We hire out grounds-care machines to contractors and councils who keep road banks, dams and ditches. We need a radio-controlled rotary mower on tracks, so that nobody has to stand on the slope with it.

1. Quantity: 300 a year.
2. It must climb, cross, stop, hold and restart on grass slopes of 35 degrees.
3. Travel at 2.5 km/h or more, under radio control from at least 200 m in clear view.
4. Cut at least 450 mm wide. The operator sets the height by radio, from 60 mm or lower to 130 mm or higher, and the cut stays level.
5. Sites have no mains power. It must work through an 8-hour day, with no stop longer than ten minutes to restore its energy.
6. No more than 130 kg without fuel, because our loading ramps and crews are set up for that.
7. Closed for transport, it must fit a bay 1,200 mm long, 1,150 mm wide and 700 mm high.
8. Hirers drive into posts and off kerbs. Reckon on 3 g bumps. Whatever takes the knocks at the front must be replaceable in our yard without welding.
9. One button on the machine, or loss of the radio signal, must stop both travel and cutting. Without power it must stay where it is on the slope. Stones must be kept from flying out.
10. It lives outdoors and works in rain.
11. Daily checks need no tools. Our fitters change worn cutting edges, tracks and track drives with hand tools.
12. The maker is a small sheet-metal and welding shop. It can't carry press tools or large moulds at this volume, and two people do the assembly.

---

**What the slope asks**

The 35 degree slope sizes nearly everything, so I start with mass. My tally by group is frame 34, tracks 13, wheels and sprockets 19, gear motors with their brakes 14, body 11, deck and cutter 18, engine and alternator 19, lift 7, and box with electrics 14: 149 kg. That is already over the 130 kg asked. I size the drives for 149.

The slope pulls back with 149 × 9.81 × sin 35° = 838 N. Rolling drag at a tenth of the normal load adds 120 N, so the tracks must pull about 960 N. A ten-tooth sprocket on a 60 mm pitch has its cord line at 95.5 mm radius, so each side needs 960 × 0.0955 / 2 = 46 N·m.

Tipping sideways is easier to settle. The tracks' outer edges stand 462 mm from the centre, so the centre of gravity would have to lie above 462 / tan 35° = 660 mm. The closed machine is only about 616 mm high.

**Where the energy comes from**

Batteries alone lose. At a mean 1.5 kW, eight hours take 12 kWh, or about 80 kg of lithium cells at 0.15 kWh/kg, on board or brought to the site as spare packs. A petrol engine refuels in minutes. I let it turn the cutter directly and drive an alternator by belt, and electric motors drive the tracks. An electric cutter would draw some 2.5 kW / 24 V = 104 A more, so the crankshaft carries the blade.

I count on 14 N·m at 2,800 rpm, which is 4.1 kW. The regulator passes 27.4 V × 45 A = 1.2 kW. Allowing for alternator losses, about 2.5 kW is left for grass. Two 12 V batteries in series start the engine and cover peaks.

**Turning the tracks in a narrow space**

A motor in line with the sprocket is 120 mm long. With some 80 mm of gears it would reach to 111 mm from the centre, into the engine's plinth, whose sides stand at 122 and rise with the deck. A worm gearbox turns the motor lengthways and keeps the whole drive within 97 mm of the side plate. The price is efficiency.

A 600 W motor gives 1.9 N·m × 36 × 0.7 = 48 N·m at the sprocket, against the 46 needed. At 3,000 rpm the sprocket turns at 83 rpm, and 0.6 m a turn gives 3.0 km/h. From rest the worm may reach only 45%. With 45 A instead of 32 A the motor would give 1.9 × 45 / 32 × 36 × 0.45 = 43 N·m, which won't restart it on the slope, and 50 A would pass by only 2 N·m. So the driver allows 60 A for 2 s, which gives 1.9 × 60 / 32 × 36 × 0.45 = 58 N·m and would still do with a worm at 36%. A worm this efficient can creep, so a 2.4 N·m spring-applied brake sits on its free end. Standing on the slope takes 838 × 0.0955 / 2 = 40 N·m. Holding brakes are usually chosen for twice the load, and a runaway could kill. A 1.3 N·m brake would hold only 1.3 × 36 = 47 N·m; this one holds 2.4 × 36 = 86. It gains its torque in diameter and not in length, because the rear hanger passes about 9 mm in front of it.

The sprocket is 8 mm C45 plate, bolted to a turned, keyed hub. The brake can load the key harder than the motor does: at 2.4 × 36 = 86 N·m the key presses the hub with 6,910 N over 3 × 32 mm, or 72 MPa, which is still low for C45.

**Frame and running gear**

Two 5 mm S235 side plates carry everything. Each has a 3 mm rail along its top and a folded 3 mm channel outside it for the wheels. A closed box beam would be stiffer, but wheels couldn't go in from below. Three gussets a side steady the channel instead. Tabs and slots locate the rear bars, gussets and tension lugs, which spares the shop some fixtures.

Each wheel goes in as one piece with its bearings and spacers: 139 mm of stack in a 139.5 mm channel. An M16 bolt is the fixed axle. At 100 N·m it clamps with about 100 / (0.2 × 0.016) = 31 kN. The bearing's 1 mm corner leaves a spacer 111 mm² to press on, so it bears 282 MPa, above the 235 at which S235 yields: the spacers need a stronger steel. Double that torque would crush the spacers, so the limit must be kept.

The wheels are sand-cast steel with 3 degrees of draft and turned treads and bearing seats. With 1,800 a year in two sizes, patterns pay. The front idlers slide back 30 mm, which gives 58 mm of slack to take a track off.

The bumper is a 50 × 25 tube on four M10 bolts. Its ends sweep back, and it is the widest thing on the machine.

**A deck that rises level**

Keeping the engine on the frame would leave a belt to follow 100 mm of deck travel. I put the engine on the deck and lift both, about 37 kg. Four separate screws would need to be kept in step. Instead, four equal cranks with 128 mm arms are joined front to rear by tie rods, so the deck stays level.

The load is 37 × 9.81 × 0.128 = 46 N·m with the arms level. Two 750 N actuators work on a lever that never falls below 75 mm, which gives 112 N·m. Their lead screws hold without power. A 65 mm stroke covers cutting heights of 50 to 150 mm. The rear hangers are slotted, to take up what the weldments are off in length.

Two swinging knives cut a 500 mm circle and fold back from stones. Each pulls on its pivot with about 0.15 kg × 0.195 m × (293 rad/s)² = 2.5 kN. The deck's steel skirts and rear wall end 12 mm below the knives. Rubber flaps close the front, and a rubber guard hangs outside the rear wall.

**Body, box and wiring**

Body, hood and box are 1.5 mm DC01, laser-cut and folded in flat facets, so they need no dies. The hood has a T-handle latch and two gas struts. The electrical box hangs on two flat bars behind the frame. They leave 35 mm behind each motor, enough to draw out its 30 mm shaft.

The lid and cover seal on foam, louvres shield the fan openings, and the floor drains. Leads leave the box through split grommets. Those to the lift and the stop button run through hooks on the side plates, and those to the deck hang in loops that allow its travel. Outside the box, the motors, brakes, actuators, alternator, engine and stop button have keyed screw plugs.

The stop button drops the contactor and the relays. That cuts the drives, closes the brakes and earths the ignition.

**Building and servicing it**

The frame is welded and coated first. Wheels and lift linkage follow, then drives and tracks. The deck is hung bare, while it is light. Engine, alternator and belt are built on the plinth and lowered in as one unit. The box, body, hood and bumper come last. A split hatch under the deck bares both pulleys and the engine's bolts with the cutter in place.

**Check against the brief**

- Volume: the processes suit 300 a year without press tools or large moulds. Assembly by two people is to be tested.
- Slope: climbing isn't shown. 48 against 46 N·m is a thin margin, and it rests on an assumed drag and worm efficiency, which must be measured. The brakes' torque is met, 86 against 40, which is over twice the load. Crossing won't tip it, 616 against 660 mm. Grip must reach 838 / 1,200 = 0.70 to hold or cross and 0.80 to climb; if wet grass gives less, the tread must change. Restarting is met on paper, 58 against 46, but it too rests on an assumed efficiency, so the worm's torque from rest must be measured. Grip, turning, fore-and-aft balance, the engine's oil supply at 35 degrees, for which its maker must give a tilt limit, and hill starts are to be tested, including whether the 80 A breaker rides through 2 × 60 A for 2 s, and whether the motors' 40 A plugs stay cool. So is a sudden stop on the way down: the stop button or a loss of power closes the brakes at speed, and they can pull 2 × 86 / 0.0955 = 1,800 N, where only 149 × 9.81 × cos 35° = 1,200 N presses the tracks on the slope. The tracks may lock and slide, or the machine may tip over its front. A gentler closing of the brakes has to be worked out before release.
- Speed: met, 3.0 km/h against 2.5. Radio: the receiver is rated for 500 m; range on site is to be tested.
- Cut: met, 500 mm wide against 450, and level from 50 to 150 mm high against 60 to 130. The tracks run outside the cut, so passes must overlap.
- Energy: refuelling takes minutes, but the whole day isn't shown. On a long full climb the motors take 2 × 32 = 64 A and the alternator gives 45, so the batteries run down, and recharging takes over ten minutes. How much climbing they allow is to be worked out and tested.
- Mass: missed, about 149 kg against 130. Ramps and crews are set up for 130, so 19 kg must come off, plus what the clutch adds: first from the wheels, and from the frame in thinner but stronger steel, since S235 has little to spare at 180 MPa. The strength of both must then be worked out again.
- Transport size: met, about 1,060 × 1,020 × 616 mm closed, for a bay of 1,200 × 1,150 × 700.
- Knocks: the bumper unbolts, and so does the body, whose nose stands 1 mm behind it, so that part is met. I estimate up to about 180 MPa in the frame at 3 g, against a yield of 235; to be tested, once the welds' fatigue is worked out. In the lift, 3 g asks each actuator to hold 37 × 3 × 9.81 × 0.128 / (2 × 0.083) = 840 N, above its rated 750, so it needs a higher holding rating.
- Stopping: for the button, the circuit does what is asked. How a lost signal drops the contactor and relays isn't shown, and must be settled in the controller. Blade run-down, signal loss and thrown stones are to be tested. Safe starting is missed: there is no blade clutch, so the cutter turns whenever the engine does. That endangers whoever starts it, so a clutch with a brake must go between crankshaft and cutter, engaged by radio and dropped by the stop circuit; it costs mass and height. Its size, its seat on the crankshaft and the engine's new height have to be worked out.
- Rain: to be tested.
- Service: met, except for the gearboxes. The hood opens by hand, and knives, tracks and motors come off with hand tools. The gearboxes unbolt too, but their way out past the engine is still to be worked out.
- Vibration: I estimate deck resonances near 23 and 55 Hz, either side of the engine's 47 Hz. That is close enough to need a test, with the clutch fitted, because its mass brings the upper one nearer. If it comes too near, the hangers must be stiffened.

The model that follows has neither the clutch nor the lighter wheels and frame yet. Clutch, mass and the open points above hold up its release.

design.py (build123d, millimetres) builds the pieces and their assembly, and ends with product, the parts list, where each made piece names the folder of its shop programs. Its other words: bodies: what moves as one, the first standing still; joins: how the copies of a body hold; joints: a tree, each at 0 in the pose drawn; stops: copies that meet at the end of a range; loops: pins that close a linkage; couples: gears, screws, belts and cables; rolls: how it runs on the floor; cables: drawn only; order: each copy with the way it comes from, and how far; show: about six seconds of the product at work; along: threaded on before the wire is fixed; yearly: how many are made in a year; spec: the ratings, loads, sizes and flows of such a product; drives: what moves each axis; tools: tool points with their payload. Part 1 of 4:

FILE: design.py
"""Radio-controlled slope mower on rubber tracks. The front is -y; the machine's right side is -x."""
import math
from functools import cache

from build123d import *


SIDES = (-1, 1)  # right, left
CLEAR = {3: 3.4, 4: 4.5, 5: 5.5, 6: 6.6, 8: 9, 10: 11, 12: 13.5}  # clearance holes
HEXAGON = {4: (7, 2.8, 3.2, 5), 5: (8, 3.5, 4.7, 6.2), 6: (10, 4, 5.2, 7), 8: (13, 5.3, 6.8, 9.2), 10: (16, 6.4, 8.4, 11.4),
           12: (18, 7.5, 10.8, 14.4), 16: (24, 10, 14.8, 19.6)}  # across flats, bolt head, nut, locknut
WASHER = {8: (8.4, 16, 1.6), 10: (10.5, 20, 2), 12: (13, 24, 2.5), 16: (17, 30, 3)}
CLINCH = {4: (5.4, 7.9), 5: (6.4, 8.7)}  # shank, body
SHEET = 1.5  # body, hood and box
EDGE_BREAK = 0.3  # each laser-cut blank is deburred by brushing both faces in the flat, before it is bent, welded or coated; the break isn't drawn
TAB, TAB_PLAY = 20, 0.3  # tabs in laser-cut slots locate the frame's flat pieces for welding
SIGNAL_PLUG, POWER_PLUG = (12, 15, 26, 5), (20, 24, 36, 9)  # keyed screw plugs: thread, body, length, cable
PLUG_THREAD_L, PLUG_NOSE = 8, 4

# Frame
PLATE_T, PLATE_X = 5, 311.5  # side plate and its inner face; the gussets are of the same sheet
RAIL_T, BEAM_T = 3, 3
RAIL_X = PLATE_X + PLATE_T
BRACKET_X, BRACKET_T = RAIL_X + RAIL_T, 4
FRAME_FRONT, FRAME_REAR, FRAME_TOP, FRAME_BOTTOM, RAIL_BOTTOM = -373, 425, 364, 147, 290
CROSS, CROSS_WALL, VENT_HOLE = 30, 2, 5  # square cross tubes
FRONT_TUBE_Z, REAR_TUBE_AT, FRAME_HEEL = 324, (370, 165), 392  # the rear tube ties the two track beams together
BAR_T, BAR_H, BAR_Z = 5, 30, (265, 349)  # flat bars carry the box, and leave room to draw each motor off its gearbox
PLATE_WINDOWS = (((-262, 302), (-125, 352)), ((10, 302), (95, 352)))  # lightening, behind the rail
BEAM_LIGHTENING = ((76, 82), (290, 135))  # in the inner flange
POST, POST_R, POST_X, POST_TOP, POST_NOSE = 30, 3, 315, 368, 12
BUMPER_Z, BUMPER_H, BUMPER_D, BUMPER_WALL, BUMPER_BOLTS = 329, 50, 25, 2, 27
BUMPER_STRAIGHT, BUMPER_R, BUMPER_SWEEP, BUMPER_TAIL = 380, 150, 26, 64
SLEEVE_D, SLEEVE_WALL, SLEEVE_HOLE = 15, 2, 15.5  # crush sleeves round the bolts through a tube
BUMPER_SLEEVE_L = BUMPER_D - BUMPER_WALL
BUMPER_Y = FRAME_FRONT - POST - BUMPER_D / 2
BEAM_X, BEAM_TOP, BEAM_BOTTOM, BEAM_FRONT, BEAM_REAR, BEAM_HEEL = 462, 165, 64, -310, 330, 368
BEAM_WINDOW, BEAM_WINDOW_END = 60, -142
GUSSET_Y, GUSSET_L, GUSSET_H, GUSSET_TAB_AT = (-123, 103, 318), 122, 55, 30
LUG_Y, LUG_T, LUG_L, LUG_UP, LUG_DOWN = -190, 6, 28, 16, 42
BRACKET_W, BRACKET_PITCH, BODY_BOLT_Z, FRAME_BOLT_Z = 64, 26, 385, 353
WELD_NUT_HOLE, WELD_NUT_T = 10.5, 6.5  # takes the centring collar of a DIN 929 M8 nut
HOOK_D, HOOK_OUT, HOOK_R, HOOK_UP = 4, 10, 6, 12  # cable hooks inside the side plates
HOOKS = ((-1, 108, 356), (1, 108, 356), (1, -272, 333))

# Running gear
TRACK_X, TRACK_W, CARCASS, TREAD, LINKS, LINK_PITCH = 407, 110, 14, 12, 31, 60
HORN_H, HORN_GAP = 16, 28  # guide horns
ROLLER_R, IDLER_R, TEETH = 62, 90, 10
SPROCKET_R = round((TEETH * LINK_PITCH / math.pi - CARCASS) / 2, 1)  # the cord line takes one link to a tooth
ROLLER_Z, IDLER_Z = ROLLER_R + CARCASS + TREAD, IDLER_R + CARCASS + TREAD
IDLER_Y, MIDDLE_Y, REAR_Y, SPROCKET_Y, SPROCKET_Z = -254, 28, 338, 195, 283
STATIONS = ((IDLER_Y, IDLER_Z), (MIDDLE_Y, ROLLER_Z), (REAR_Y, ROLLER_Z))
RIM_W, RIM_T, WEB_T, WHEEL_HUB_D, WHEEL_HUB_W, WHEEL_GRIP_D, WHEEL_GRIP, DRAFT = 24, 8, 7, 62, 52, 58, 11, 3
BEARING_BORE, BEARING_D, BEARING_W, BEARING_SPAN = 20, 47, 14, 40  # 6204-2RS
WHEEL_BORE, WHEEL_SHOULDER_D = BEARING_D - 0.02, 41  # N7, tight on the turning ring, which is pressed home on a shoulder
AXLE_D, AXLE_HOLE, TENSION_TRAVEL = 16, 17, 30  # slid right back, the idler gives the track 58 of slack
AXLE_X, BEAM_W = (RAIL_X + BEAM_X) / 2, BEAM_X - RAIL_X
ROLLER_AXLE_L, IDLER_AXLE_L, AXLE_THREAD_L = 170, 210, 44  # DIN 931 bolts with their heads inside
SPACER_D, SPACER_BORE, SPACER_FOOT_D, SPACER_FOOT_T = 25, 16.5, 31, 5  # the foot bridges the tension slot
SPIGOT_D, SPIGOT_L = BEARING_BORE + 0.01, BEARING_W + 3  # k5, pressed into the bearing; its tip pilots the middle spacer
MIDDLE_SPACER_D, MIDDLE_SPACER_BORE = 28, 20.2
STACK_PLAY = 0.5  # a wheel with its spacers slips into the channel; the axle nut then draws the outer flange in
OUTER_SPACER = BEAM_X - BEAM_T - TRACK_X - BEARING_SPAN / 2 - STACK_PLAY
INNER_SPACER = TRACK_X - BEARING_SPAN / 2 - RAIL_X - BEAM_T
MIDDLE_SPACER = BEARING_SPAN - 2 * BEARING_W
EYE_D, EYE_W, ROD_L, ROD_START, ROD_X = 32, 20, 105, 9, 12
EYE_OFFSET = 4  # the eye is bored off centre, which leaves one diameter of thread for its rod
TOOTH_H, SPROCKET_T, SPROCKET_PILOT, SPROCKET_PCD = 13, 8, 38, 60
HUB_L, HUB_D, HUB_FLANGE_D, HUB_FLANGE_T = 45, 42, 78, 10
SHAFT_D, KEY_W, KEY_H, KEY_L, KEYWAY = 25, 8, 7, 32, 15.8  # DIN 6885 key on a 25 shaft
CAP_D, CAP_T = 35, 8  # shaft end washer; it bridges the bore under an M10 bolt's full preload
SPROCKET_FACE = TRACK_X + SPROCKET_T / 2
WORM_RATIO, WORM_RISE, WORM_IN, GEARBOX_BOLTS, GEARBOX_PILOT, GEARBOX_NOSE = 36, 50, 54, 60, 50, 70
MOTOR_D, MOTOR_L, MOTOR_BOLTS, MOTOR_SHAFT_L = 86, 120, 70, 30
BRAKE_FACE, BRAKE_D, BRAKE_L, BRAKE_PCD = 58, 86, 19, 76  # parking brake on the worm's free end
GEARBOX_THREAD_L = 18

# Body
BODY_X, BODY_BOTTOM, CORNER_Y, CORNER_Z, NOSE_X, NOSE_Y = 325, 372, -369, 426, 187, -427
SHOULDER_SLOPE, RIDGE_SLOPE, BACK_ANGLE, CHEEK_LEAN = 0.153, 0.13, 42, 0.24
RIDGE_Y, RIDGE_Z, RIDGE_IN, RIDGE_OUT, RAMP_TOP, RAMP_FOOT, RAMP_IN = 277, 579, 231, 278, -30, -146, 210
BAY_X, BAY_Y, BAY_LIP, TAIL_Y, TAIL_Z = 148, -355, 26, 421, 430
TONGUE_X, TONGUE_W, TONGUE_Y = -22, 34, -322  # the latch's cam turns under this tongue, which is bent to set its grip
WINDOW_Y, WINDOW_Z, WINDOW_L, WINDOW_H = -183, 408, 156, 43
STOP_X, STOP_Y, PANEL_HOLE = 213, -323, 22.5  # 22 mm panel devices
AERIAL_X, AERIAL_Z, AERIAL_TILT = -306, 438, 15

# Hood, given shut
HOOD_OPEN, HINGE_GAP, HINGE_X, HINGE_L, HINGE_LEAF, HINGE_HOLES, HINGE_HOLE_OUT = 73, 5, 189, 56, 28, 30, 17
HOOD_X, HOOD_HEEL, CROWN_X, CROWN_Y, CROWN_Z, TRIM_R = 238, 55, 222, -168, 527, 5
KNEE_Y, CHIN_X, CHIN_Y, TIP_X, TIP_Y = -35, 217, -155, 155, -369
VENT_D, VENT_PITCH, VENT_X, VENT_REAR, VENT_KNEE, VENT_FRONT, VENT_FRONT_X, VENT_BAR = 4, 7, 197, 54, 220, 404, 91, 29
LATCH_AT, LATCH_W, LATCH_L, LATCH_DEPTH, LATCH_BOLTS, LATCH_TURN, LATCH_SPINDLE = 142, 80, 106, 12, (86, 128), 150, 18
HANDLE_PITCH, HANDLE_H, HANDLE_AT, HANDLE_THREAD = 90, 46, 56, 18
STRUT_LOW, STRUT_HIGH, STUD_REACH = (216, 88, 540), (158, -200, 459), 15
STRUT_TUBE, STRUT_D, STRUT_ROD, STRUT_BALL, STRUT_BRACKET_T = 258, 18, 8, 10, 3
STRUT_PAD = (18, 60)  # doubler behind the lower ball stud

# Deck lift
PIVOT_Y, PIVOT_Z, REAR_BRACKET_Y = (-314, -34), 314, 331
BRACKET_Y = (*PIVOT_Y, REAR_BRACKET_Y)
ARM, DROP, LEVER = 128, 55, 83  # the cranks' three arms
CUT_LOW, CUT_HIGH, CUT_NOW = 50, 150, 130  # cutting heights
LIFT_NOW = math.degrees(math.asin((CUT_NOW - (CUT_LOW + CUT_HIGH) / 2) / ARM))
LIFT_END = math.degrees(math.asin((CUT_HIGH - CUT_LOW) / 2 / ARM))
LIFT_TUBE_D, LIFT_TUBE_WALL, BOSS_L = 30, 3, 36
CLOCK_FLAT = 1  # each crank and lever slides along a flat of its own, up to the flat's shoulder
JOURNAL_D, COLLAR_D, COLLAR_T, PIVOT_THREAD_L, END_PLAY = 19.9, 28, 6, 21, 1
BUSH_SEAT, BUSH_L, BUSH_FLANGE = 25, 17.5, 2.5  # flanged sintered bush 20 x 25 x 20, s7 in an H7 seat
LIFT_TUBE_END = PLATE_X - COLLAR_T - END_PLAY - BUSH_FLANGE
PIVOT_GROOVE, PIVOT_DRILLED = COLLAR_T + BOSS_L + 2 * (BUSH_FLANGE + END_PLAY), PIVOT_THREAD_L + 6
PIVOT_CLIP = (19, 1.3)  # groove for a DIN 471 circlip on a 20 shaft: diameter, width
CRANK_X, CRANK_T, LINK_T, LINK_GAP, SHOULDER_D, SHOULDER_L, LINK_HOLE = 275.5, 8, 5, 2, 10, 8, 10.5
RAM_X, RAM_ANCHOR, RAM_PIN_D, RAM_PIN_HOLE, RAM_D = 262, (-68, 395), 8, 8.3, 20
RAM_MOTOR_OUT, RAM_MOTOR_D, RAM_MOTOR_L, RAM_CASE, RAM_TUBE_L = 40, 38, 96, 37, 180
ANCHOR_Y, ANCHOR_NECK, ANCHOR_FOOT = -47, 66, 110  # the actuator's bracket lies on the side plate's top edge

# Deck and engine
DECK_T, DECK_X, DECK_FRONT, DECK_REAR, DECK_TOP, DECK_LIP = 2.5, 268.5, -335, 325, 205, 28
SKIRT_BOTTOM = 118  # the skirts and the rear wall end 12 below the knives
HANGER_FOOT, HANGER_SLOT, HANGER_SPREAD = 175, 4, (50, 16)  # the wide front feet keep the deck's resonances away from the engine's speed
HANGER_PIN_D, HANGER_PIN_UP, HANGER_PIN_IN = 6, 11, 6  # two pins locate each hanger for welding; their holes are then welded shut
HATCH_HOLE, HATCH_TAIL, HATCH_T, HATCH_LAP, HATCH_GAP, SOCKET_HOLE = 130, 90, 2, 20, 0.5, 24  # it bares both pulleys and the engine's bolts
FLAP_T, FLAP_TOP, FLAP_BOTTOM, FLAP_W, SHORT_FLAP_W, FLAP_GAP, FLAP_BOLT_Z, FLAP_BOLT_IN = 5, 199, 86, 150, 92, 4, 187, 27
FLAP_SPAN = 3 * (FLAP_W + FLAP_GAP) + SHORT_FLAP_W
FLAP_X = [-FLAP_SPAN / 2 + FLAP_W / 2 + k * (FLAP_W + FLAP_GAP) for k in range(3)]
SHORT_FLAP_X = (FLAP_SPAN - SHORT_FLAP_W) / 2
FLAP_BOLT_X = [x + s * (w / 2 - FLAP_BOLT_IN) for x, w in (*((x, FLAP_W) for x in FLAP_X), (SHORT_FLAP_X, SHORT_FLAP_W)) for s in SIDES]
GUARD_BOLT_X, GUARD_BOLT_Z, STRIP_W, STRIP_T = (-240, -120, 0, 120, 240), 140, 20, 3
ENGINE_Y, ENGINE_Z = 25, 240
ENGINE_PCD, CRANK_SHOULDER, CRANK_END = 203, 233, 146  # three M8 on the small engines' 8 inch circle
PLINTH_T, PLINTH_X, PLINTH_FOOT, PLINTH_Y, PLINTH_BOLT_X, PLINTH_BOLT_Y = 3, 122, 160, (-92, 312), 143, (-50, 175, 295)
ALTERNATOR_Y, ALTERNATOR_EARS, EAR_H, BELT_Z, ENGINE_PULLEY_R, ALTERNATOR_PULLEY_R = 245, 130, 12, 221, 50, 28
ALTERNATOR_TRAVEL, ALTERNATOR_HUB_L = (-20, 10), 16  # forward to lay the belt on, back to tension it
ALTERNATOR_SEAT_L = ALTERNATOR_HUB_L - 1  # the shaft stops short of the hub's face, so that the bolt clamps the pulley
PULLEY_WASHER_D, PULLEY_WASHER_T = 22, 5  # it bridges the pulley's bore under an M6 bolt's full preload
JACK_Y, JACK_Z, JACK_W, JACK_BOSS, JACK_THREAD_L = 319, 15, 60, 54, 40  # a screw through the plinth's tab draws the alternator back
CLIP_REACH, CLIP_W, CLIP_T, CLIP_BORES = 14, 18, 1, {-1: 12, 1: 5}  # P-clips under the plinth's middle nuts
PULLEY_W, BELT_DEPTH = 21, 8  # XPZ section
CUT_R, KNIFE_PIVOT, KNIFE_W, KNIFE_T, KNIFE_EDGE, KNIFE_BEVEL = 250, 150, 50, 4, 65, 25
CARRIER_T, CARRIER_W, BUSH_D, KNIFE_PLAY, BLADE_PCD, BLADE_PILOT = 6, 78, 20, 0.5, 56, 36
CARRIER_Z = CUT_NOW + KNIFE_T + KNIFE_PLAY
BLADE_HUB_L = CRANK_SHOULDER - PULLEY_W - CARRIER_Z - 1

# Electrical box
BOX_X, BOX_REAR, BOX_BOTTOM, BOX_TOP, BOX_LIP, BOX_BOLT_X = 233, 604, 250, 430, 22, 205
BOX_FLOOR, BOX_WALL = BOX_BOTTOM + SHEET, FRAME_REAR + SHEET
LID_DRIP, WALL_RETURN, LID_SEAL_W = 12, 16, 10  # the lid laps over the front wall, and presses a seal on the wall's return lip
GASKET_W, GASKET_T, GASKET_FITTED = 15, 3, 2  # foam under the lid and the rear cover, squeezed by a third
COVER_Y, COVER_SCREW_IN = BOX_REAR + GASKET_FITTED, 13
LID_SCREWS = ((485, BOX_BOTTOM + 13), (570, BOX_BOTTOM + 13), (FRAME_REAR + 13, 385))
COVER_SCREWS = [(x, z) for z in (BOX_BOTTOM + COVER_SCREW_IN, BOX_TOP - COVER_SCREW_IN) for x in (-200, 0, 200)]
GROMMET_X, GROMMET_Z, GROMMET_HOLE, ENTRY_R = 192, 391, 44, 13.5
ENTRIES = {-1: {"motor": (9, 0), "lift": (5, 55), "aerial": (3, 95), "charge plus": (6, 140), "charge minus": (6, 185), "starter plus": (6, 240), "starter minus": (6, 295)},
           1: {"motor": (9, 0), "lift": (5, 70), "stop": (5, 130), "engine": (5, 230)}}  # each grommet's cables: diameter, and angle from outward toward up
DRAINS = ((20, 445), (20, 590))
BATTERY, BATTERY_X, BATTERY_Y, STRAP_W, STRAP_ARM_W = (98, 151, 95), -102, 518, 36, 20
PAD_T, PAD_FITTED = 5, 3.5  # foam under the strap, squeezed by 30 %
POLE_X, POLE_Y, POLE_H, POLE, BOOT_WALL = 22, -52, 8, (8, 10), 3
STRAP_SCREWS = [(BATTERY_X + s * (BATTERY[0] + 14), BATTERY_Y) for s in SIDES]
DRIVER_AT, DRIVER_HOLES, CONTACTOR_AT, CONTACTOR_HOLES = (145, 528), (110, 112), (48, 530), 62
BREAKER_AT, BREAKER_HOLES, MAIN_FUSE_AT, MAIN_FUSE_HOLES, RECEIVER_AT, RECEIVER_HOLES = (-112, 398), 84, (-12, 398), 62, (105, 404), 58
REGULATOR, REGULATOR_AT, REGULATOR_HOLES = (200, 48, 46), (-85, 307), 216  # outside the front wall, in the draught of the engine's fan
BOARD_AT, BOARD, BOARD_R, BOARD_T, STANDOFF = (100, 340), (130, 90), 2, 1.6, 8
BOARD_SCREWS = [(u, v) for u in (-60, 0, 60) for v in (-40, 40)]
BOARD_POSTS = [(BOARD_AT[0] + u, BOARD_AT[1] + v) for u, v in BOARD_SCREWS]
BOARD_SOCKETS = {"right lift": (50, 37), "left lift": (32, 37), "engine": (12, 37), "stop": (-16, 37), "receiver": (-41, 37), "supply": (58, 18),
                 "contactor": (48, -37), "meter": (36, -37), "fan": (24, -37), "start": (12, -37), "driver": (-44, -37)}
FAN_AT, INLET_AT, FAN_HOLES, FAN_BORE, LOUVRE_FOOT = (170, 355), (-150, 355), 71.5, 76, 2  # holes of an 80 mm fan
PANEL_AT = {"Voltmeter": (40, 380), "Key switch": (90, 380), "Charge socket": (40, 335), "Start button": (90, 335)}
FUSE_AT, FUSE_NECK, FUSE_L = {"Key fuse": (6, 380), "Charge fuse": (6, 335)}, 12, 30


# ---------------------------------------------------------------- shared geometry

def at_x(x):
    return Plane.YZ.offset(x)


def at_y(y):
    return Plane.XZ.offset(-y)


def at_z(z):
    return Plane.XY.offset(z)


def outward(side, x, y, z, way=1):
    """A place on one side of the machine whose z points outward (way = -1: inward)."""
    return Pos(side * x, y, z) * Rot(0, 90 * side * way, 0)


def grid(centre, pitch):
    return [(centre[0] + a * pitch[0] / 2, centre[1] + b * pitch[1] / 2) for a in SIDES for b in SIDES]


def circle_of(diameter, count, start=0):
    return [(diameter / 2 * math.cos(a), diameter / 2 * math.sin(a)) for a in (math.radians(start + 360 * k / count) for k in range(count))]


def flipped(points):
    return [(-x, y, z) for x, y, z in points]


def outline(points, radius=0, plane=Plane.XY):
    """A polygon with rounded corners, as a face in a plane."""
    if sum(a[0] * b[1] - a[1] * b[0] for a, b in zip(points, [*points[1:], points[0]])) < 0:
        points = points[::-1]
    face = Face(Wire.make_polygon(points))
    return plane * (face.fillet_2d(radius, face.vertices()) if radius else face)


def belted(circles, grow=0):
    """The edges of a band that runs anticlockwise round circles (u, v, radius)."""
    wheels, runs = [(Vector(u, v), r + grow) for u, v, r in circles], []
    for (a, ra), (b, rb) in zip(wheels, wheels[1:] + wheels[:1]):
        out = (b - a).normalized().rotate(Axis.Z, -math.degrees(math.acos((ra - rb) / (b - a).length)))
        runs.append((a + out * ra, b + out * rb))
    return [edge for (p, q), (n, _) in zip(runs, runs[1:] + runs[:1]) for edge in (Edge.make_line(p, q), Edge.make_tangent_arc(q, q - p, n))]


def hull(circles, grow=0, plane=Plane.XY):
    return plane * Face(Wire(belted(circles, grow)))


def holes(plane, points, diameter, reach=15):
    """Holes through the part in hand, reaching to both sides of a plane."""
    discs = [plane * Face(Wire.make_circle(diameter / 2, Plane((u, v, 0)))) for u, v in points]
    extrude(discs, amount=reach, both=True, mode=Mode.SUBTRACT)


def turned(profile, mode=Mode.ADD, axis=Axis.Z):
    """Revolves a profile of (radius, z) into the part in hand."""
    end = Plane(axis.position, z_dir=axis.direction)
    revolve(outline(profile, plane=Plane(axis.position, x_dir=end.x_dir, z_dir=-end.y_dir)), axis, mode=mode)


def rod(start, way, diameter, length, mode=Mode.ADD):
    add(Solid.make_cylinder(diameter / 2, length, Plane(start, z_dir=way)), mode=mode)


def block(low, high, radius=0, mode=Mode.ADD):
    """A box between two corners, its upright edges rounded."""
    face = outline([(low[0], low[1]), (high[0], low[1]), (high[0], high[1]), (low[0], high[1])], radius, at_z(low[2]))
    extrude(face, amount=high[2] - low[2], mode=mode)


def window(plane, low, high, radius=0, reach=15):
    """A rectangular opening through the part in hand, between two corners in a plane."""
    extrude(outline([low, (high[0], low[1]), high, (low[0], high[1])], radius, plane), amount=reach, both=True, mode=Mode.SUBTRACT)


def tab_slot(plane, at, thickness, reach=15):
    """The slot for an upright tab of sheet."""
    window(plane, *((at[0] + s * (thickness + TAB_PLAY) / 2, at[1] + s * (TAB + TAB_PLAY) / 2) for s in SIDES), reach=reach)


def plug_nose(thread, play=0):
    """The keyed nose below a screw plug's thread."""
    r = thread / 2 - 2 + play
    keyway = Solid.make_box(2, 2 - 2 * play, 2 * PLUG_NOSE, Plane((r - 0.8, play - 1, -PLUG_THREAD_L - 2 * PLUG_NOSE)))
    return Solid.make_cylinder(r, PLUG_NOSE + 5 * play, Plane((0, 0, -PLUG_THREAD_L - PLUG_NOSE - 5 * play))) - keyway


def socket(mouth, size):
    """A keyed socket of the part in hand; the plane of its mouth looks toward the plug."""
    thread = size[0]
    rod(mouth.origin, -mouth.z_dir, thread + 5, PLUG_THREAD_L + PLUG_NOSE + 2)
    rod(mouth.origin, -mouth.z_dir, thread, PLUG_THREAD_L + 2, Mode.SUBTRACT)
    add(mouth * plug_nose(thread, 0.1), mode=Mode.SUBTRACT)


def normal_of(corners):
    return sum((Vector(a).cross(Vector(b)) for a, b in zip(corners, [*corners[1:], corners[0]])), Vector()).normalized()


def folded(facets, thickness, out, beside=(), radius=None, vents=()):
    """Sheet metal. A facet lists corners on the outside face; the first one looks toward out, and each later one is a flange
    bent from the first facet that shares an edge with it. Other shared edges, also with the facets beside, are corner seams."""
    radius, count = radius or thickness, len(facets)
    facets = [[Vector(p) for p in f] for f in (*facets, *beside)]
    edges = lambda f: [tuple(tuple(round(v, 3) for v in p) for p in e) for e in zip(f, f[1:] + f[:1])]
    if normal_of(facets[0]).dot(Vector(out)) < 0:
        facets[0].reverse()
    for i in range(1, len(facets)):
        if any(e in edges(f) for f in facets[:i] for e in edges(facets[i])):
            facets[i].reverse()
    normals = [normal_of(f) for f in facets]
    owner = {e: i for i, f in enumerate(facets) for e in edges(f)}
    parent = {i: min(owner.get(e[::-1], i) for e in edges(facets[i])) for i in range(1, count)}
    solids, spans = [], {}
    for i, (corners, normal) in enumerate(zip(facets[:count], normals)):
        lines = []
        for a, b, e in zip(corners, corners[1:] + corners[:1], edges(corners)):
            along, j, back, angle = (b - a).normalized(), owner.get(e[::-1]), 0, 0
            bend = j is not None and (parent.get(i) == j or parent.get(j) == i)
            if j is not None:
                angle = math.atan2(normal.cross(normals[j]).dot(along), normal.dot(normals[j]))
                back = (radius * bend + thickness * (angle > 0)) * math.tan(abs(angle) / 2) + 0.1 * (not bend)
            lines.append((a + normal.cross(along) * back, along, j if bend else None, angle))
        trimmed = [p + u * ((q - p).cross(v).dot(normal) / u.cross(v).dot(normal)) for (p, u, *_), (q, v, *_) in zip(lines[-1:] + lines, lines)]
        for k, (_, along, j, angle) in enumerate(lines):
            if j is not None:
                spans[i, j] = (trimmed[k], trimmed[(k + 1) % len(lines)], along, angle)
        solids.append(Solid.extrude(Face(Wire.make_polygon(trimmed)), normal * -thickness))
    for child, i in parent.items():
        (a, b, along, angle), (d, c, *_), normal = spans[i, child], spans[child, i], normals[i]
        others = [p for (k, j), span in spans.items() if k == i and j != child for p in span[:2]]
        relief = lambda p: thickness * any((p - q).length < 0.01 for q in others)  # a relief where two bends meet
        a, b = a + along * max((c - a).dot(along), relief(a)), b + along * min((d - b).dot(along), -relief(b))
        centre = a + normal * (-radius - thickness if angle > 0 else radius)
        section = Face(Wire.make_polygon([a, b, b - normal * thickness, a - normal * thickness]))
        solids.append(Solid.revolve(section, abs(math.degrees(angle)), Axis(centre, along * math.copysign(1, angle))))
    return solids[0].fuse(*solids[1:], tol=1e-5).clean().solid()


def section_along_y(points, y0, y1):
    """The facets of a section of (x, z) that runs from y0 to y1."""
    return [[(a[0], y0, a[1]), (b[0], y0, b[1]), (b[0], y1, b[1]), (a[0], y1, a[1])] for a, b in zip(points, points[1:])]


def shoulder(x, y):
    return (x, y, CORNER_Z + SHOULDER_SLOPE * (y - CORNER_Y))


def ridge(x, y):
    return (x, y, RIDGE_Z + RIDGE_SLOPE * (y - RIDGE_Y))


def back(x, down):
    """A point of the sloping back, so far down from its top edge."""
    return (x, RIDGE_Y + down * math.cos(math.radians(BACK_ANGLE)), RIDGE_Z - down * math.sin(math.radians(BACK_ANGLE)))


def cheek_foot(y):
    return shoulder(RIDGE_OUT + CHEEK_LEAN * (ridge(0, y)[2] - shoulder(0, y)[2]), y)


BACK_NORMAL = Vector(0, math.sin(math.radians(BACK_ANGLE)), math.cos(math.radians(BACK_ANGLE)))
SHOULDER_NORMAL = Vector(0, -SHOULDER_SLOPE, 1).normalized()
SHOULDER_END = back(0, (RIDGE_Z - shoulder(0, RIDGE_Y)[2]) / (BACK_NORMAL.Y + SHOULDER_SLOPE * BACK_NORMAL.Z))[1]
TAIL = back(BODY_X, (TAIL_Y - RIDGE_Y) / BACK_NORMAL.Z)
HINGE_AT = Vector(back(0, -HINGE_GAP))
BACK_PLANE = Plane(HINGE_AT, x_dir=(1, 0, 0), z_dir=BACK_NORMAL)  # its y runs down the back
OPENED = Pos(HINGE_AT) * Rot(-HOOD_OPEN, 0, 0) * Pos(-HINGE_AT)


def body_facets():
    """The body's facets by name; those that come in pairs are the left ones."""
    rear, foot, low = cheek_foot(SHOULDER_END), cheek_foot(RAMP_FOOT), lambda x, y: (x, y, BODY_BOTTOM)
    half = [shoulder(BAY_X, BAY_Y), shoulder(RAMP_IN, RAMP_FOOT), foot, rear, shoulder(BODY_X, SHOULDER_END), shoulder(BODY_X, CORNER_Y), shoulder(NOSE_X, NOSE_Y)]
    tongue = [shoulder(TONGUE_X + s * TONGUE_W / 2, y) for s, y in ((-1, BAY_Y), (-1, TONGUE_Y), (1, TONGUE_Y), (1, BAY_Y))]
    slope = [back(RIDGE_IN - 2, 2), ridge(RIDGE_IN, RIDGE_Y), ridge(RIDGE_OUT, RIDGE_Y), rear, shoulder(BODY_X, SHOULDER_END), TAIL]
    lip = [ridge(RIDGE_IN, RIDGE_Y), ridge(RIDGE_IN, RAMP_TOP)]
    return {
        "top": half + flipped(half)[::-1] + tongue,
        "nose": [shoulder(NOSE_X, NOSE_Y), low(NOSE_X, NOSE_Y), low(-NOSE_X, NOSE_Y), shoulder(-NOSE_X, NOSE_Y)],
        "corner": [shoulder(NOSE_X, NOSE_Y), shoulder(BODY_X, CORNER_Y), low(BODY_X, CORNER_Y), low(NOSE_X, NOSE_Y)],
        "side": [shoulder(BODY_X, CORNER_Y), shoulder(BODY_X, SHOULDER_END), TAIL, (BODY_X, TAIL_Y, TAIL_Z), (BODY_X, TAIL_Y - 22, TAIL_Z - 4), low(BODY_X, TAIL_Y - 16), low(BODY_X, CORNER_Y)],
        "ridge": [*lip, ridge(RIDGE_OUT, RAMP_TOP), ridge(RIDGE_OUT, RIDGE_Y)],
        "wall": [ridge(RIDGE_OUT, RIDGE_Y), ridge(RIDGE_OUT, RAMP_TOP), foot, rear],
        "ramp": [ridge(RIDGE_IN, RAMP_TOP), ridge(RIDGE_OUT, RAMP_TOP), foot, shoulder(RAMP_IN, RAMP_FOOT)],
        "lip": [*lip, (RIDGE_IN, RAMP_TOP + 6, lip[1][2] - BAY_LIP), (RIDGE_IN, RIDGE_Y - 6, lip[0][2] - BAY_LIP)],
        "back": slope + flipped(slope)[::-1],
        "tail": [TAIL, (BODY_X, TAIL_Y, TAIL_Z), (-BODY_X, TAIL_Y, TAIL_Z), *flipped([TAIL])],
    }


def hood_facets():
    """The hood's facets by name, shut; those that come in pairs are the left ones."""
    on = lambda point, normal: (point[0], point[1], point[2] + (TRIM_R + 0.2) / normal.Z)
    heel, crest = back(HOOD_X, -2 * HINGE_GAP), back(CROWN_X, -HOOD_HEEL)
    knee, chin, tip = (on(p, SHOULDER_NORMAL) for p in (ridge(HOOD_X, KNEE_Y), shoulder(CHIN_X, CHIN_Y), shoulder(TIP_X, TIP_Y)))

    def crown_edge(corners, y):
        n, z = normal_of(corners), CROWN_Z + (crest[2] - CROWN_Z) * (y - CROWN_Y) / (crest[1] - CROWN_Y)
        return ((n.dot(Vector(corners[0])) - n.Y * y - n.Z * z) / n.X, y, z)

    waist = crown_edge([heel, knee, crest], KNEE_Y)
    brow = crown_edge([waist, knee, chin], CROWN_Y)
    whole = lambda half: half + flipped(half)[::-1]
    return {"crown": whole([crest, waist, brow]), "heel": whole([heel, crest]), "nose": whole([brow, tip]),
            "rear side": [crest, waist, knee, heel], "middle side": [waist, brow, chin, knee], "front side": [brow, tip, chin],
            "rim": whole([heel, knee, chin, tip])}


def slope_plane(corners):
    """A plane on a sloping facet, from the middle of its rear edge; its y runs up the slope."""
    normal = normal_of(corners)
    return Plane((0, *corners[0][1:]), x_dir=(1, 0, 0), z_dir=normal * math.copysign(1, normal.Z))


BODY, HOOD = body_facets(), hood_facets()
CROWN_PLANE = slope_plane(HOOD["crown"])
LATCH_PLANE = Plane(slope_plane(HOOD["nose"]).location * Pos(0, -LATCH_AT))
HINGE_SCREWS = [s * HINGE_X + k * HINGE_HOLES / 2 for s in SIDES for k in SIDES]


def handle_plane(side):
    """On the hood's front side facet, with x along the handle."""
    brow, tip, chin = (Vector(side * x, y, z) for x, y, z in HOOD["front side"])
    normal, middle = normal_of([brow, tip, chin]), brow * 0.55 + chin * 0.45
    along = (tip - middle).normalized()
    return Plane(middle + along * HANDLE_AT, x_dir=along, z_dir=normal * math.copysign(1, normal.Z))


def strut_ends(side):
    low, high = (Vector(side * x, y, z) for x, y, z in (STRUT_LOW, STRUT_HIGH))
    return low, (OPENED * Pos(high)).position


def strut_place(side):
    """At the lower ball, with z along the strut and x toward the studs."""
    low, high = strut_ends(side)
    along = (high - low).normalized()
    return Location(Plane(low, x_dir=Vector(side, 0, 0) - along * (along.X * side), z_dir=along))


STRUT_OPEN = (strut_ends(1)[1] - strut_ends(1)[0]).length


def crank_point(pivot, along, up, angle=LIFT_NOW):
    """(y, z) of a point on a lift crank."""
    a = math.radians(angle)
    return (pivot + along * math.cos(a) - up * math.sin(a), PIVOT_Z + along * math.sin(a) + up * math.cos(a))


def ram_length(angle):
    return math.dist(crank_point(PIVOT_Y[0], 0, LEVER, angle), RAM_ANCHOR)


RAM_RANGE = [ram_length(angle) - ram_length(LIFT_NOW) for angle in (-LIFT_END, LIFT_END)]
RAM_STROKE = RAM_RANGE[1] - RAM_RANGE[0]
HANGER_AT = [crank_point(y, ARM, 0) for y in PIVOT_Y]
TIE_AT = [crank_point(y, 0, -DROP) for y in PIVOT_Y]
RAM_EYE = crank_point(PIVOT_Y[0], 0, LEVER)
RAM_WAY = Vector(0, RAM_EYE[0] - RAM_ANCHOR[0], RAM_EYE[1] - RAM_ANCHOR[1]).normalized()
TRACK_WHEELS = ((IDLER_Y, IDLER_Z, IDLER_R), (REAR_Y, ROLLER_Z, ROLLER_R), (SPROCKET_Y, SPROCKET_Z, SPROCKET_R))
SOCKETS = {"Drive motor": (Plane((0, MOTOR_D / 2 + 16, MOTOR_L - 30), z_dir=(0, 1, 0)), POWER_PLUG), "Alternator": (Plane((44, 44, 62), z_dir=(1, 1, 0)), POWER_PLUG),
           "Brake": (Plane((0, BRAKE_D / 2 + 10, BRAKE_L / 2), z_dir=(0, 1, 0)), SIGNAL_PLUG), "Actuator": (Plane((RAM_MOTOR_OUT, 0, 10), z_dir=(0, 0, -1)), SIGNAL_PLUG),
           "Engine block": (Plane((110, 0, 72), z_dir=(1, 0, 0)), SIGNAL_PLUG), "Stop button": (Plane((0, 0, -36), z_dir=(0, 0, -1)), SIGNAL_PLUG)}  # on each unit
PULLEYS = ((0, ENGINE_Y, ENGINE_PULLEY_R), (0, ALTERNATOR_Y, ALTERNATOR_PULLEY_R))


def track_places(shift=0.0):
    """A place for each link on the cord line: x along the track, y across it, z outward. Link 0 lies over the sprocket's middle."""
    runs = belted(TRACK_WHEELS, CARCASS / 2)
    total, places = sum(e.length for e in runs), []
    for k in range(LINKS):
        s, i = (sum(e.length for e in runs[:3]) + runs[3].length / 2 + (k + shift) * total / LINKS) % total, 0
        while s > runs[i].length:
            s, i = s - runs[i].length, i + 1
        p, t = runs[i].position_at(s / runs[i].length), runs[i].tangent_at(s / runs[i].length)
        places.append(Location(Plane((0, p.X, p.Y), x_dir=(0, t.X, t.Y), z_dir=(0, t.Y, -t.X))))
    return places


def drive_place(side, x):
    """On a sprocket's axis, with z outward and x through the tooth that stands in link 0."""
    centre = Vector(0, SPROCKET_Y, SPROCKET_Z)
    return Location(Plane(centre + Vector(side * x, 0, 0), x_dir=track_places()[0].position - centre, z_dir=(side, 0, 0)))


# ---------------------------------------------------------------- frame

def bracket_holes():
    return [(y + s * BRACKET_PITCH / 2, FRAME_BOLT_Z) for y in BRACKET_Y for s in SIDES]


GEARBOX_HOLES = grid((SPROCKET_Y, SPROCKET_Z), (GEARBOX_BOLTS, GEARBOX_BOLTS))


def make_side_plate():
    with BuildPart() as p:
        extrude(outline([(FRAME_FRONT, FRAME_TOP), (FRAME_FRONT, RAIL_BOTTOM), (FRAME_FRONT - POST, RAIL_BOTTOM), (FRAME_FRONT - POST, 278), (-326, 208), (-319, 164),
                         (-294, FRAME_BOTTOM), (FRAME_HEEL, FRAME_BOTTOM), (FRAME_REAR, BOX_BOTTOM - 8), (FRAME_REAR, FRAME_TOP)], plane=Plane.YZ), amount=PLATE_T / 2, both=True)
        fillet([e for e in p.edges().filter_by(Axis.X) if e.center().Z < RAIL_BOTTOM - 1], 10)
        block((-PLATE_T / 2, ANCHOR_Y - TAB / 2, FRAME_TOP), (PLATE_T / 2, ANCHOR_Y + TAB / 2, FRAME_TOP + LINK_T))
        for z in BAR_Z:
            tab_slot(Plane.YZ, (FRAME_REAR + TAB_PLAY / 2, z), 2 * BAR_T)
        for y in GUSSET_Y:
            tab_slot(Plane.YZ, (y, BEAM_TOP + GUSSET_TAB_AT), PLATE_T)
        for corners in PLATE_WINDOWS:
            window(Plane.YZ, *corners, 15)
        holes(Plane.YZ, bracket_holes() + GEARBOX_HOLES, CLEAR[8])
        holes(Plane.YZ, [(y, PIVOT_Z) for y in PIVOT_Y], CLEAR[12])
        holes(Plane.YZ, [(SPROCKET_Y, SPROCKET_Z)], GEARBOX_PILOT + 0.4)
    return p.part


def make_side_rail():
    """A doubler along the side plate's top, arched over the gearbox bolts."""
    arch = SPROCKET_Z + GEARBOX_BOLTS / 2 + 18
    with BuildPart() as p:
        extrude(outline([(FRAME_FRONT, FRAME_TOP), (FRAME_FRONT, RAIL_BOTTOM), (SPROCKET_Y - 95, RAIL_BOTTOM), (SPROCKET_Y - 50, arch), (SPROCKET_Y + 50, arch),
                         (SPROCKET_Y + 95, RAIL_BOTTOM), (FRAME_REAR - 20, RAIL_BOTTOM), (FRAME_REAR - 20, FRAME_TOP)], 3, Plane.YZ), amount=RAIL_T / 2, both=True)
        holes(Plane.YZ, bracket_holes(), CLEAR[8])
        holes(Plane.YZ, [(y, PIVOT_Z) for y in PIVOT_Y], CLEAR[12])
    return p.part


def make_left_beam():
    flange = lambda x, heel: [(x, y, z) for y, z in ((BEAM_FRONT, BEAM_TOP), (BEAM_REAR, BEAM_TOP), *heel, (BEAM_HEEL, BEAM_BOTTOM), (BEAM_FRONT, BEAM_BOTTOM))]
    backing = [(BEAM_REAR, BEAM_TOP - 8), (FRAME_HEEL - 2, BEAM_TOP - 8), (FRAME_HEEL - 2, FRAME_BOTTOM - 17)]  # the inner flange runs on behind the rear tube's end
    with BuildPart() as p:
        add(folded([*section_along_y([(RAIL_X, BEAM_TOP), (BEAM_X, BEAM_TOP)], BEAM_FRONT, BEAM_REAR), flange(BEAM_X, [(BEAM_HEEL, ROLLER_Z)]), flange(RAIL_X, backing)], BEAM_T, (0, 0, 1)))
        fillet(p.edges().filter_by(Axis.X).group_by(Axis.Z)[0], 8)
        block((TRACK_X - BEAM_WINDOW / 2, BEAM_FRONT - 20, BEAM_TOP - 10), (TRACK_X + BEAM_WINDOW / 2, BEAM_WINDOW_END, BEAM_TOP + 1), 6, Mode.SUBTRACT)
        holes(at_x(AXLE_X), STATIONS[1:], AXLE_HOLE, BEAM_W)
        slot = hull([(BEAM_FRONT - 20, IDLER_Z, AXLE_HOLE / 2), (IDLER_Y + TENSION_TRAVEL, IDLER_Z, AXLE_HOLE / 2)], plane=at_x(AXLE_X))
        extrude(slot, amount=BEAM_W, both=True, mode=Mode.SUBTRACT)
        tab_slot(at_x(AXLE_X), (LUG_Y, IDLER_Z), LUG_T, BEAM_W)
        window(at_x(RAIL_X), *BEAM_LIGHTENING, 25)
    return p.part


def mirrored(part):
    with BuildPart() as p:
        add(part)
        mirror(about=Plane.YZ, mode=Mode.REPLACE)
    return p.part


def make_right_beam():
    return mirrored(make_left_beam())


def make_gusset():
    with BuildPart() as p:
        extrude(outline([(0, 6), (6, 0), (GUSSET_L, 0), (GUSSET_L, 4), (6, GUSSET_H), (0, GUSSET_H)], plane=Plane.XZ), amount=PLATE_T / 2, both=True)
        block((1 - PLATE_T, -PLATE_T / 2, GUSSET_TAB_AT - TAB / 2), (0, PLATE_T / 2, GUSSET_TAB_AT + TAB / 2))
    return p.part


def make_tension_lug():
    with BuildPart() as p:
        extrude(outline([(0, -LUG_DOWN), (LUG_L, -LUG_DOWN), (LUG_L, LUG_UP), (0, LUG_UP)], plane=Plane.XZ), amount=LUG_T / 2, both=True)
        fillet(p.edges().filter_by(Axis.Y).group_by(Axis.X)[-1], 12)
        block((0.5 - BEAM_T, -LUG_T / 2, -TAB / 2), (0, LUG_T / 2, TAB / 2))
        holes(Plane.XZ, [(ROD_X, 0)], CLEAR[10])
    return p.part


def cross_tube(length):
    with BuildPart() as p:
        with BuildSketch(Plane.YZ):
            RectangleRounded(CROSS, CROSS, 2 * CROSS_WALL)
            RectangleRounded(CROSS - 2 * CROSS_WALL, CROSS - 2 * CROSS_WALL, CROSS_WALL, mode=Mode.SUBTRACT)
        extrude(amount=length / 2, both=True)
        holes(at_z(-CROSS / 2), [(0, 0)], VENT_HOLE, 5)  # vent and drain
    return p.part


FRONT_TUBE_L, REAR_TUBE_L = 2 * POST_X - POST, 2 * PLATE_X


def make_front_tube():
    return cross_tube(FRONT_TUBE_L)


def make_rear_tube():
    return cross_tube(REAR_TUBE_L)


def make_rear_bar():
    with BuildPart() as p:
        with BuildSketch(Plane.XZ):
            Rectangle(2 * PLATE_X, BAR_H)
            Rectangle(2 * RAIL_X, TAB)
        extrude(amount=BAR_T)
        holes(Plane.XZ, [(s * BOX_BOLT_X, 0) for s in SIDES], CLEAR[8])
    return p.part


def make_cable_hook():
    with BuildPart() as p:
        with BuildLine(Plane.XZ) as path:
            FilletPolyline((0, 0), (HOOK_OUT + HOOK_R, 0), (HOOK_OUT + HOOK_R, HOOK_R + HOOK_UP), radius=HOOK_R)
        with BuildSketch(Plane.YZ):
            Circle(HOOK_D / 2)
        sweep(path=path.wire())
    return p.part


BUMPER_HOLES = grid((0, 0), (2 * POST_X, BUMPER_BOLTS))
BUMPER_BOLT_Z = [BUMPER_Z + s * BUMPER_BOLTS / 2 for s in SIDES]


def make_bumper_post():
    with BuildPart() as p:
        block((-POST / 2, -POST / 2, RAIL_BOTTOM), (POST / 2, POST / 2, POST_TOP), POST_R)
        with BuildSketch(Plane.YZ):
            with Locations((POST_NOSE - POST / 2, POST_TOP - POST_NOSE)):
                Rectangle(POST_NOSE, POST_NOSE, align=(Align.MAX, Align.MIN))
                Circle(POST_NOSE, mode=Mode.SUBTRACT)
        extrude(amount=POST, both=True, mode=Mode.SUBTRACT)
        holes(Plane.XZ, [(0, z) for z in BUMPER_BOLT_Z], 10, POST)
    return p.part


def bumper_end(side):
    """At the bumper's end, with z out of the tube and x level."""
    a = math.radians(BUMPER_SWEEP)
    way = Vector(side * math.cos(a), math.sin(a))
    return Plane(Vector(side * (BUMPER_STRAIGHT + BUMPER_R * math.sin(a)), BUMPER_R * (1 - math.cos(a))) + way * BUMPER_TAIL, x_dir=way.cross(Vector(0, 0, 1)), z_dir=way)


def make_bumper():
    ends = [bumper_end(s) for s in SIDES]
    right, left = (e.origin - e.z_dir * BUMPER_TAIL for e in ends)
    with BuildPart() as p:
        with BuildLine() as path:
            Line(ends[0].origin, right)
            TangentArc(right, (-BUMPER_STRAIGHT, 0, 0), tangent=-ends[0].z_dir)
            Line((-BUMPER_STRAIGHT, 0), (BUMPER_STRAIGHT, 0))
            TangentArc((BUMPER_STRAIGHT, 0, 0), left, tangent=(1, 0, 0))
            Line(left, ends[1].origin)
        with BuildSketch(ends[0]):
            RectangleRounded(BUMPER_D, BUMPER_H, 2 * BUMPER_WALL)
            RectangleRounded(BUMPER_D - 2 * BUMPER_WALL, BUMPER_H - 2 * BUMPER_WALL, BUMPER_WALL, mode=Mode.SUBTRACT)
        sweep(path=path.wire())
        holes(at_y(-BUMPER_D / 2), BUMPER_HOLES, CLEAR[10], 5)
        holes(at_y(BUMPER_D / 2), BUMPER_HOLES, SLEEVE_HOLE, 5)
    return p.part


def make_bumper_sleeve():
    return tube(SLEEVE_D, SLEEVE_D - 2 * SLEEVE_WALL, BUMPER_SLEEVE_L)


def make_bumper_plug():
    x, y = (size / 2 - BUMPER_WALL for size in (BUMPER_D, BUMPER_H))
    with BuildPart() as p:
        block((-BUMPER_D / 2, -BUMPER_H / 2, 0), (BUMPER_D / 2, BUMPER_H / 2, 1.5), 2 * BUMPER_WALL)
        block((1.5 - x, 1.5 - y, -12), (x - 1.5, y - 1.5, 0), 2)
        for z in (-4, -8, -12):  # fins that stand 0.4 into the tube's wall
            block((-x - 0.4, -y - 0.4, z), (x + 0.4, y + 0.4, z + 1), BUMPER_WALL + 0.4)
        block((3 - x, 3 - y, -12), (x - 3, y - 3, 0), 0.5, Mode.SUBTRACT)
    return p.part


def make_body_bracket():
    with BuildPart() as p:
        extrude(outline([(-BRACKET_W / 2, PIVOT_Z - 22), (BRACKET_W / 2, PIVOT_Z - 22), (BRACKET_W / 2, BODY_BOLT_Z + 14), (-BRACKET_W / 2, BODY_BOLT_Z + 14)], 5, Plane.YZ), amount=BRACKET_T / 2, both=True)
        for z, diameter in ((BODY_BOLT_Z, WELD_NUT_HOLE), (FRAME_BOLT_Z, CLEAR[8])):
            holes(Plane.YZ, [(s * BRACKET_PITCH / 2, z) for s in SIDES], diameter)
        holes(Plane.YZ, [(0, PIVOT_Z)], CLEAR[12])
    return p.part


def make_left_anchor():
    """The lug for a lift actuator's rear fork."""
    (y, z), x, half = RAM_ANCHOR, RAM_X - LINK_T / 2, 12
    front, rear = (ANCHOR_Y + s * ANCHOR_NECK / 2 for s in SIDES)
    flare = [(x, ANCHOR_NECK / 2), (x + 14, ANCHOR_NECK / 2), (PLATE_X - 4, ANCHOR_FOOT / 2), (RAIL_X, ANCHOR_FOOT / 2), (RAIL_X, (TAB + TAB_PLAY) / 2), (PLATE_X, (TAB + TAB_PLAY) / 2)]
    foot = [(u, ANCHOR_Y + s * v, FRAME_TOP) for s in SIDES for u, v in flare[::-s]]
    upright = [(rear, FRAME_TOP), (front, FRAME_TOP), (front, z + half), (y + half, z + half), (rear, FRAME_TOP + 16)]
    with BuildPart() as p:
        add(folded([foot, [(x, *at) for at in upright]], LINK_T, (0, 0, -1), radius=LINK_T))
        fillet(p.edges().filter_by(Axis.X).group_by(Axis.Z)[-1], 10)
        holes(at_x(RAM_X), [RAM_ANCHOR], RAM_PIN_HOLE)
    return p.part


def make_right_anchor():
    return mirrored(make_left_anchor())

# ---------------------------------------------------------------- running gear

def wheel_casting(radius, windows, stock=0):
    """A wheel parted at its web; stock is left on the bore, the hub's ends and the tread."""
    lean, hub, rim = math.tan(math.radians(DRAFT)), WHEEL_HUB_D / 2, radius - RIM_T
    end = WHEEL_HUB_W / 2 + stock
    half = [(WHEEL_SHOULDER_D / 2 - stock * 1.5, end), (hub - lean * stock, end), (hub + lean * (WHEEL_HUB_W - WEB_T) / 2, WEB_T / 2),
            (rim - lean * (RIM_W - WEB_T) / 2, WEB_T / 2), (rim, RIM_W / 2), (radius + stock, RIM_W / 2)]
    crest = [(radius + stock + lean * RIM_W / 2, 0)] if stock else []
    with BuildPart() as p:
        turned(half + crest + [(r, -z) for r, z in half[::-1]])
        fillet([e for e in p.edges().filter_by(GeomType.CIRCLE) if abs(abs(e.center().Z) - WEB_T / 2) < 0.01], 4)
        for x, y in circle_of(WHEEL_HUB_D / 2 + radius - RIM_T, windows):
            turned([(0, -WEB_T), (18.5, -WEB_T), (18, 0), (18.5, WEB_T), (0, WEB_T)], Mode.SUBTRACT, Axis((x, y, 0), (0, 0, 1)))
    return p.part


def wheel(radius, windows):
    end, seat, bore = WHEEL_HUB_W / 2, MIDDLE_SPACER / 2, WHEEL_BORE / 2
    with BuildPart() as p:
        add(wheel_casting(radius, windows))
        for s in SIDES:
            turned([(0, s * seat), (bore, s * seat), (bore, s * (end - 0.5)), (bore + 0.5, s * end), (0, s * end)], Mode.SUBTRACT)
        turned([(WHEEL_GRIP_D / 2, -end), (WHEEL_HUB_D, -end), (WHEEL_HUB_D, WHEEL_GRIP - end), (WHEEL_GRIP_D / 2, WHEEL_GRIP - end)], Mode.SUBTRACT)
    return p.part


IDLER_WINDOWS = 6  # lightening holes in the web


def make_roller():
    return wheel(ROLLER_R, 0)


def make_idler():
    return wheel(IDLER_R, IDLER_WINDOWS)


def tube(outside, inside, length, start=0):
    with BuildPart() as p:
        with BuildSketch(at_z(start)):
            Circle(outside / 2)
            Circle(inside / 2, mode=Mode.SUBTRACT)
        extrude(amount=length)
    return p.part


def spacer_profile(length):
    """From the spigot's tip to the foot; z = 0 bears on the inner ring."""
    spigot, body, foot = SPIGOT_D / 2, SPACER_D / 2, SPACER_FOOT_D / 2
    return [(spigot - 0.5, -SPIGOT_L), (spigot, 0.5 - SPIGOT_L), (spigot, 0), (body, 0), (body, length - SPACER_FOOT_T - foot + body), (foot, length - SPACER_FOOT_T),
            (foot, length - 1), (foot - 1, length)]


def spacer(length):
    bore = SPACER_BORE / 2
    with BuildPart() as p:
        turned([(bore + 0.5, -SPIGOT_L), *spacer_profile(length), (bore + 1, length), (bore, length - 1), (bore, 0.5 - SPIGOT_L)])
    return p.part


def make_outer_spacer():
    return spacer(OUTER_SPACER)


def make_inner_spacer():
    return spacer(INNER_SPACER)


def make_middle_spacer():
    return tube(MIDDLE_SPACER_D, MIDDLE_SPACER_BORE, MIDDLE_SPACER)


def make_tension_eye():
    with BuildPart() as p:
        rod((0, EYE_OFFSET, 0), (0, 0, 1), EYE_D, EYE_W)
        holes(Plane.XY, [(0, 0)], AXLE_HOLE, EYE_W)
        rod((0, 0, ROD_X), (0, 1, 0), 10, EYE_D, Mode.SUBTRACT)
    return p.part


def make_sprocket():
    with BuildPart() as p:
        with BuildSketch():
            Circle(SPROCKET_R)
            with PolarLocations(0, TEETH):
                add(outline([(SPROCKET_R - 8, -15), (SPROCKET_R + TOOTH_H, -6), (SPROCKET_R + TOOTH_H, 6), (SPROCKET_R - 8, 15)], 3))
            Circle(SPROCKET_PILOT / 2 + 0.15, mode=Mode.SUBTRACT)
        extrude(amount=-SPROCKET_T)
        holes(Plane.XY, circle_of(SPROCKET_PCD, 4, 45), CLEAR[8])
        holes(Plane.XY, circle_of(124, 8, 10), 32)
    return p.part


def keyed_bore(start, length):
    turned([(0, start), (SHAFT_D / 2 + 0.5, start), (SHAFT_D / 2, start + 0.5), (SHAFT_D / 2, start + length - 0.5), (SHAFT_D / 2 + 0.5, start + length), (0, start + length)], Mode.SUBTRACT)
    block((0, -KEY_W / 2, start), (KEYWAY, KEY_W / 2, start + length), mode=Mode.SUBTRACT)


def hub_profile(pilot, pilot_l, flange, length):
    """A flanged hub from its pilot's end (z = 0) down to its tail."""
    seat, under = -pilot_l, -pilot_l - HUB_FLANGE_T
    return [(pilot / 2 - 0.5, 0), (pilot / 2, -0.5), (pilot / 2, seat), (flange / 2, seat), (flange / 2, under), (HUB_D / 2, under), (HUB_D / 2, 0.5 - length), (HUB_D / 2 - 0.5, -length)]


SPROCKET_HUB = (SPROCKET_PILOT, SPROCKET_T, HUB_FLANGE_D, HUB_L)
BLADE_HUB = (BLADE_PILOT, CARRIER_T - 1, HUB_FLANGE_D, BLADE_HUB_L)


def hub(sizes, bolts):
    with BuildPart() as p:
        turned([(0, 0), *hub_profile(*sizes), (0, -sizes[3])])
        keyed_bore(-sizes[3], sizes[3])
        holes(Plane.XY, bolts, 8, sizes[1] + HUB_FLANGE_T)
    return p.part


def make_sprocket_hub():
    return hub(SPROCKET_HUB, circle_of(SPROCKET_PCD, 4, 45))


def make_shaft_cap():
    return tube(CAP_D, CLEAR[10], CAP_T)


def make_track():
    """A bought endless track: carcass on steel cores, two rows of tread blocks, guide horns, and a hole for each tooth."""
    band = lambda inner, outer, width: Solid.extrude(at_x(-width / 2) * Face(Wire(belted(TRACK_WHEELS, outer)), [Wire(belted(TRACK_WHEELS, inner))]), (width, 0, 0))
    edge = TRACK_W / 2 - 1
    with BuildPart() as link:
        for s in SIDES:
            plan = [(-21, 12), (9, 12), (9, 27), (18, 34), (18, edge), (-10, edge), (-10, 40), (-21, 32)]
            extrude(outline([(x, s * y) for x, y in plan], plane=at_z(CARCASS / 2 - 4)), amount=TREAD + 4, taper=12)
            horn = outline([(-13, -2), (13, -2), (13, -CARCASS / 2 - 2), (6, -CARCASS / 2 - HORN_H), (-6, -CARCASS / 2 - HORN_H), (-13, -CARCASS / 2 - 2)], plane=at_y(s * (HORN_GAP / 2 + 7)))
            extrude(horn, amount=7, both=True)
    with BuildPart() as p:
        add([band(0, CARCASS, TRACK_W), *(place * solid for place in track_places(0.5) for solid in link.solids())])
        add(band(CARCASS + TREAD, CARCASS + 2 * TREAD, TRACK_W + 2), mode=Mode.SUBTRACT)
        add([place * Solid.make_box(28, 16, 2 * CARCASS, Plane((-14, -8, -CARCASS))) for place in track_places()], mode=Mode.SUBTRACT)
    return p.part


def keyed_shaft_end(end):
    """Keyway and M10 centre hole of a shaft that ends at z = end and runs toward -z."""
    block((KEYWAY - 0.3 - KEY_H, -KEY_W / 2, end - 5 - KEY_L), (SHAFT_D, KEY_W / 2, end - 5), mode=Mode.SUBTRACT)
    rod((0, 0, end), (0, 0, -1), 10, 26, Mode.SUBTRACT)


def flatted_shaft(start, length, mode=Mode.ADD):
    """14 across, with two flats."""
    with BuildSketch(at_z(start)) as section:
        Circle(7)
        Rectangle(11, 14, mode=Mode.INTERSECT)
    extrude(section.sketch, amount=length, mode=mode)


def make_key():
    with BuildPart() as p:
        block((KEYWAY - 0.3 - KEY_H, -KEY_W / 2, -5 - KEY_L), (KEYWAY - 0.3, KEY_W / 2, -5))
    return p.part


BRAKE_HOLES = [(x - WORM_RISE, z - WORM_IN) for x, z in circle_of(BRAKE_PCD, 3)]


def make_left_gearbox():
    """A bought worm gearbox; z = 0 is its mounting face and x points down."""
    worm = (-WORM_RISE, 0, -WORM_IN)
    with BuildPart() as p:
        block((-WORM_RISE - 32, -56, -WORM_IN - 40), (54, 56, -WORM_IN + 40), 18)
        rod((0, 0, -WORM_IN), (0, 0, 1), 104, WORM_IN)
        rod((0, 0, 0), (0, 0, 1), GEARBOX_PILOT, PLATE_T)
        rod(worm, (0, 1, 0), 60, GEARBOX_NOSE)
        rod(worm, (0, -1, 0), BRAKE_D, BRAKE_FACE)
        block((-WORM_RISE - 43, GEARBOX_NOSE - 8, -WORM_IN - 43), (-WORM_RISE + 43, GEARBOX_NOSE, -WORM_IN + 43))
        rod((0, 0, -WORM_IN - 16), (0, 0, 1), 92, 32, Mode.SUBTRACT)
        rod((0, 0, -WORM_IN - 34), (0, 0, 1), 30.1, 100, Mode.SUBTRACT)
        rod((worm[0], -25, worm[2]), (0, 1, 0), 30, 50, Mode.SUBTRACT)
        rod((worm[0], -BRAKE_FACE, worm[2]), (0, 1, 0), 20.1, BRAKE_FACE + GEARBOX_NOSE, Mode.SUBTRACT)
        holes(at_y(-BRAKE_FACE), BRAKE_HOLES, 4, 9)
        holes(Plane.XY, grid((0, 0), (GEARBOX_BOLTS, GEARBOX_BOLTS)), 8, GEARBOX_THREAD_L)
        holes(at_y(GEARBOX_NOSE), grid((worm[0], worm[2]), (MOTOR_BOLTS, MOTOR_BOLTS)), 6, 8)
    return p.part


def make_right_gearbox():
    return mirrored(make_left_gearbox())


OUTPUT_END = SPROCKET_FACE - 2 - PLATE_X


def make_gearbox_output():
    seat = SPROCKET_FACE - HUB_L - PLATE_X
    with BuildPart() as p:
        turned([(0, -WORM_IN - 33), (15, -WORM_IN - 33), (15, -WORM_IN - 15.5), (37.5, -WORM_IN - 15.5), (37.5, -WORM_IN + 15.5), (15, -WORM_IN + 15.5), (15, seat),
                (SHAFT_D / 2, seat), (SHAFT_D / 2, OUTPUT_END - 0.5), (SHAFT_D / 2 - 0.5, OUTPUT_END), (0, OUTPUT_END)])
        keyed_shaft_end(OUTPUT_END)
    return p.part
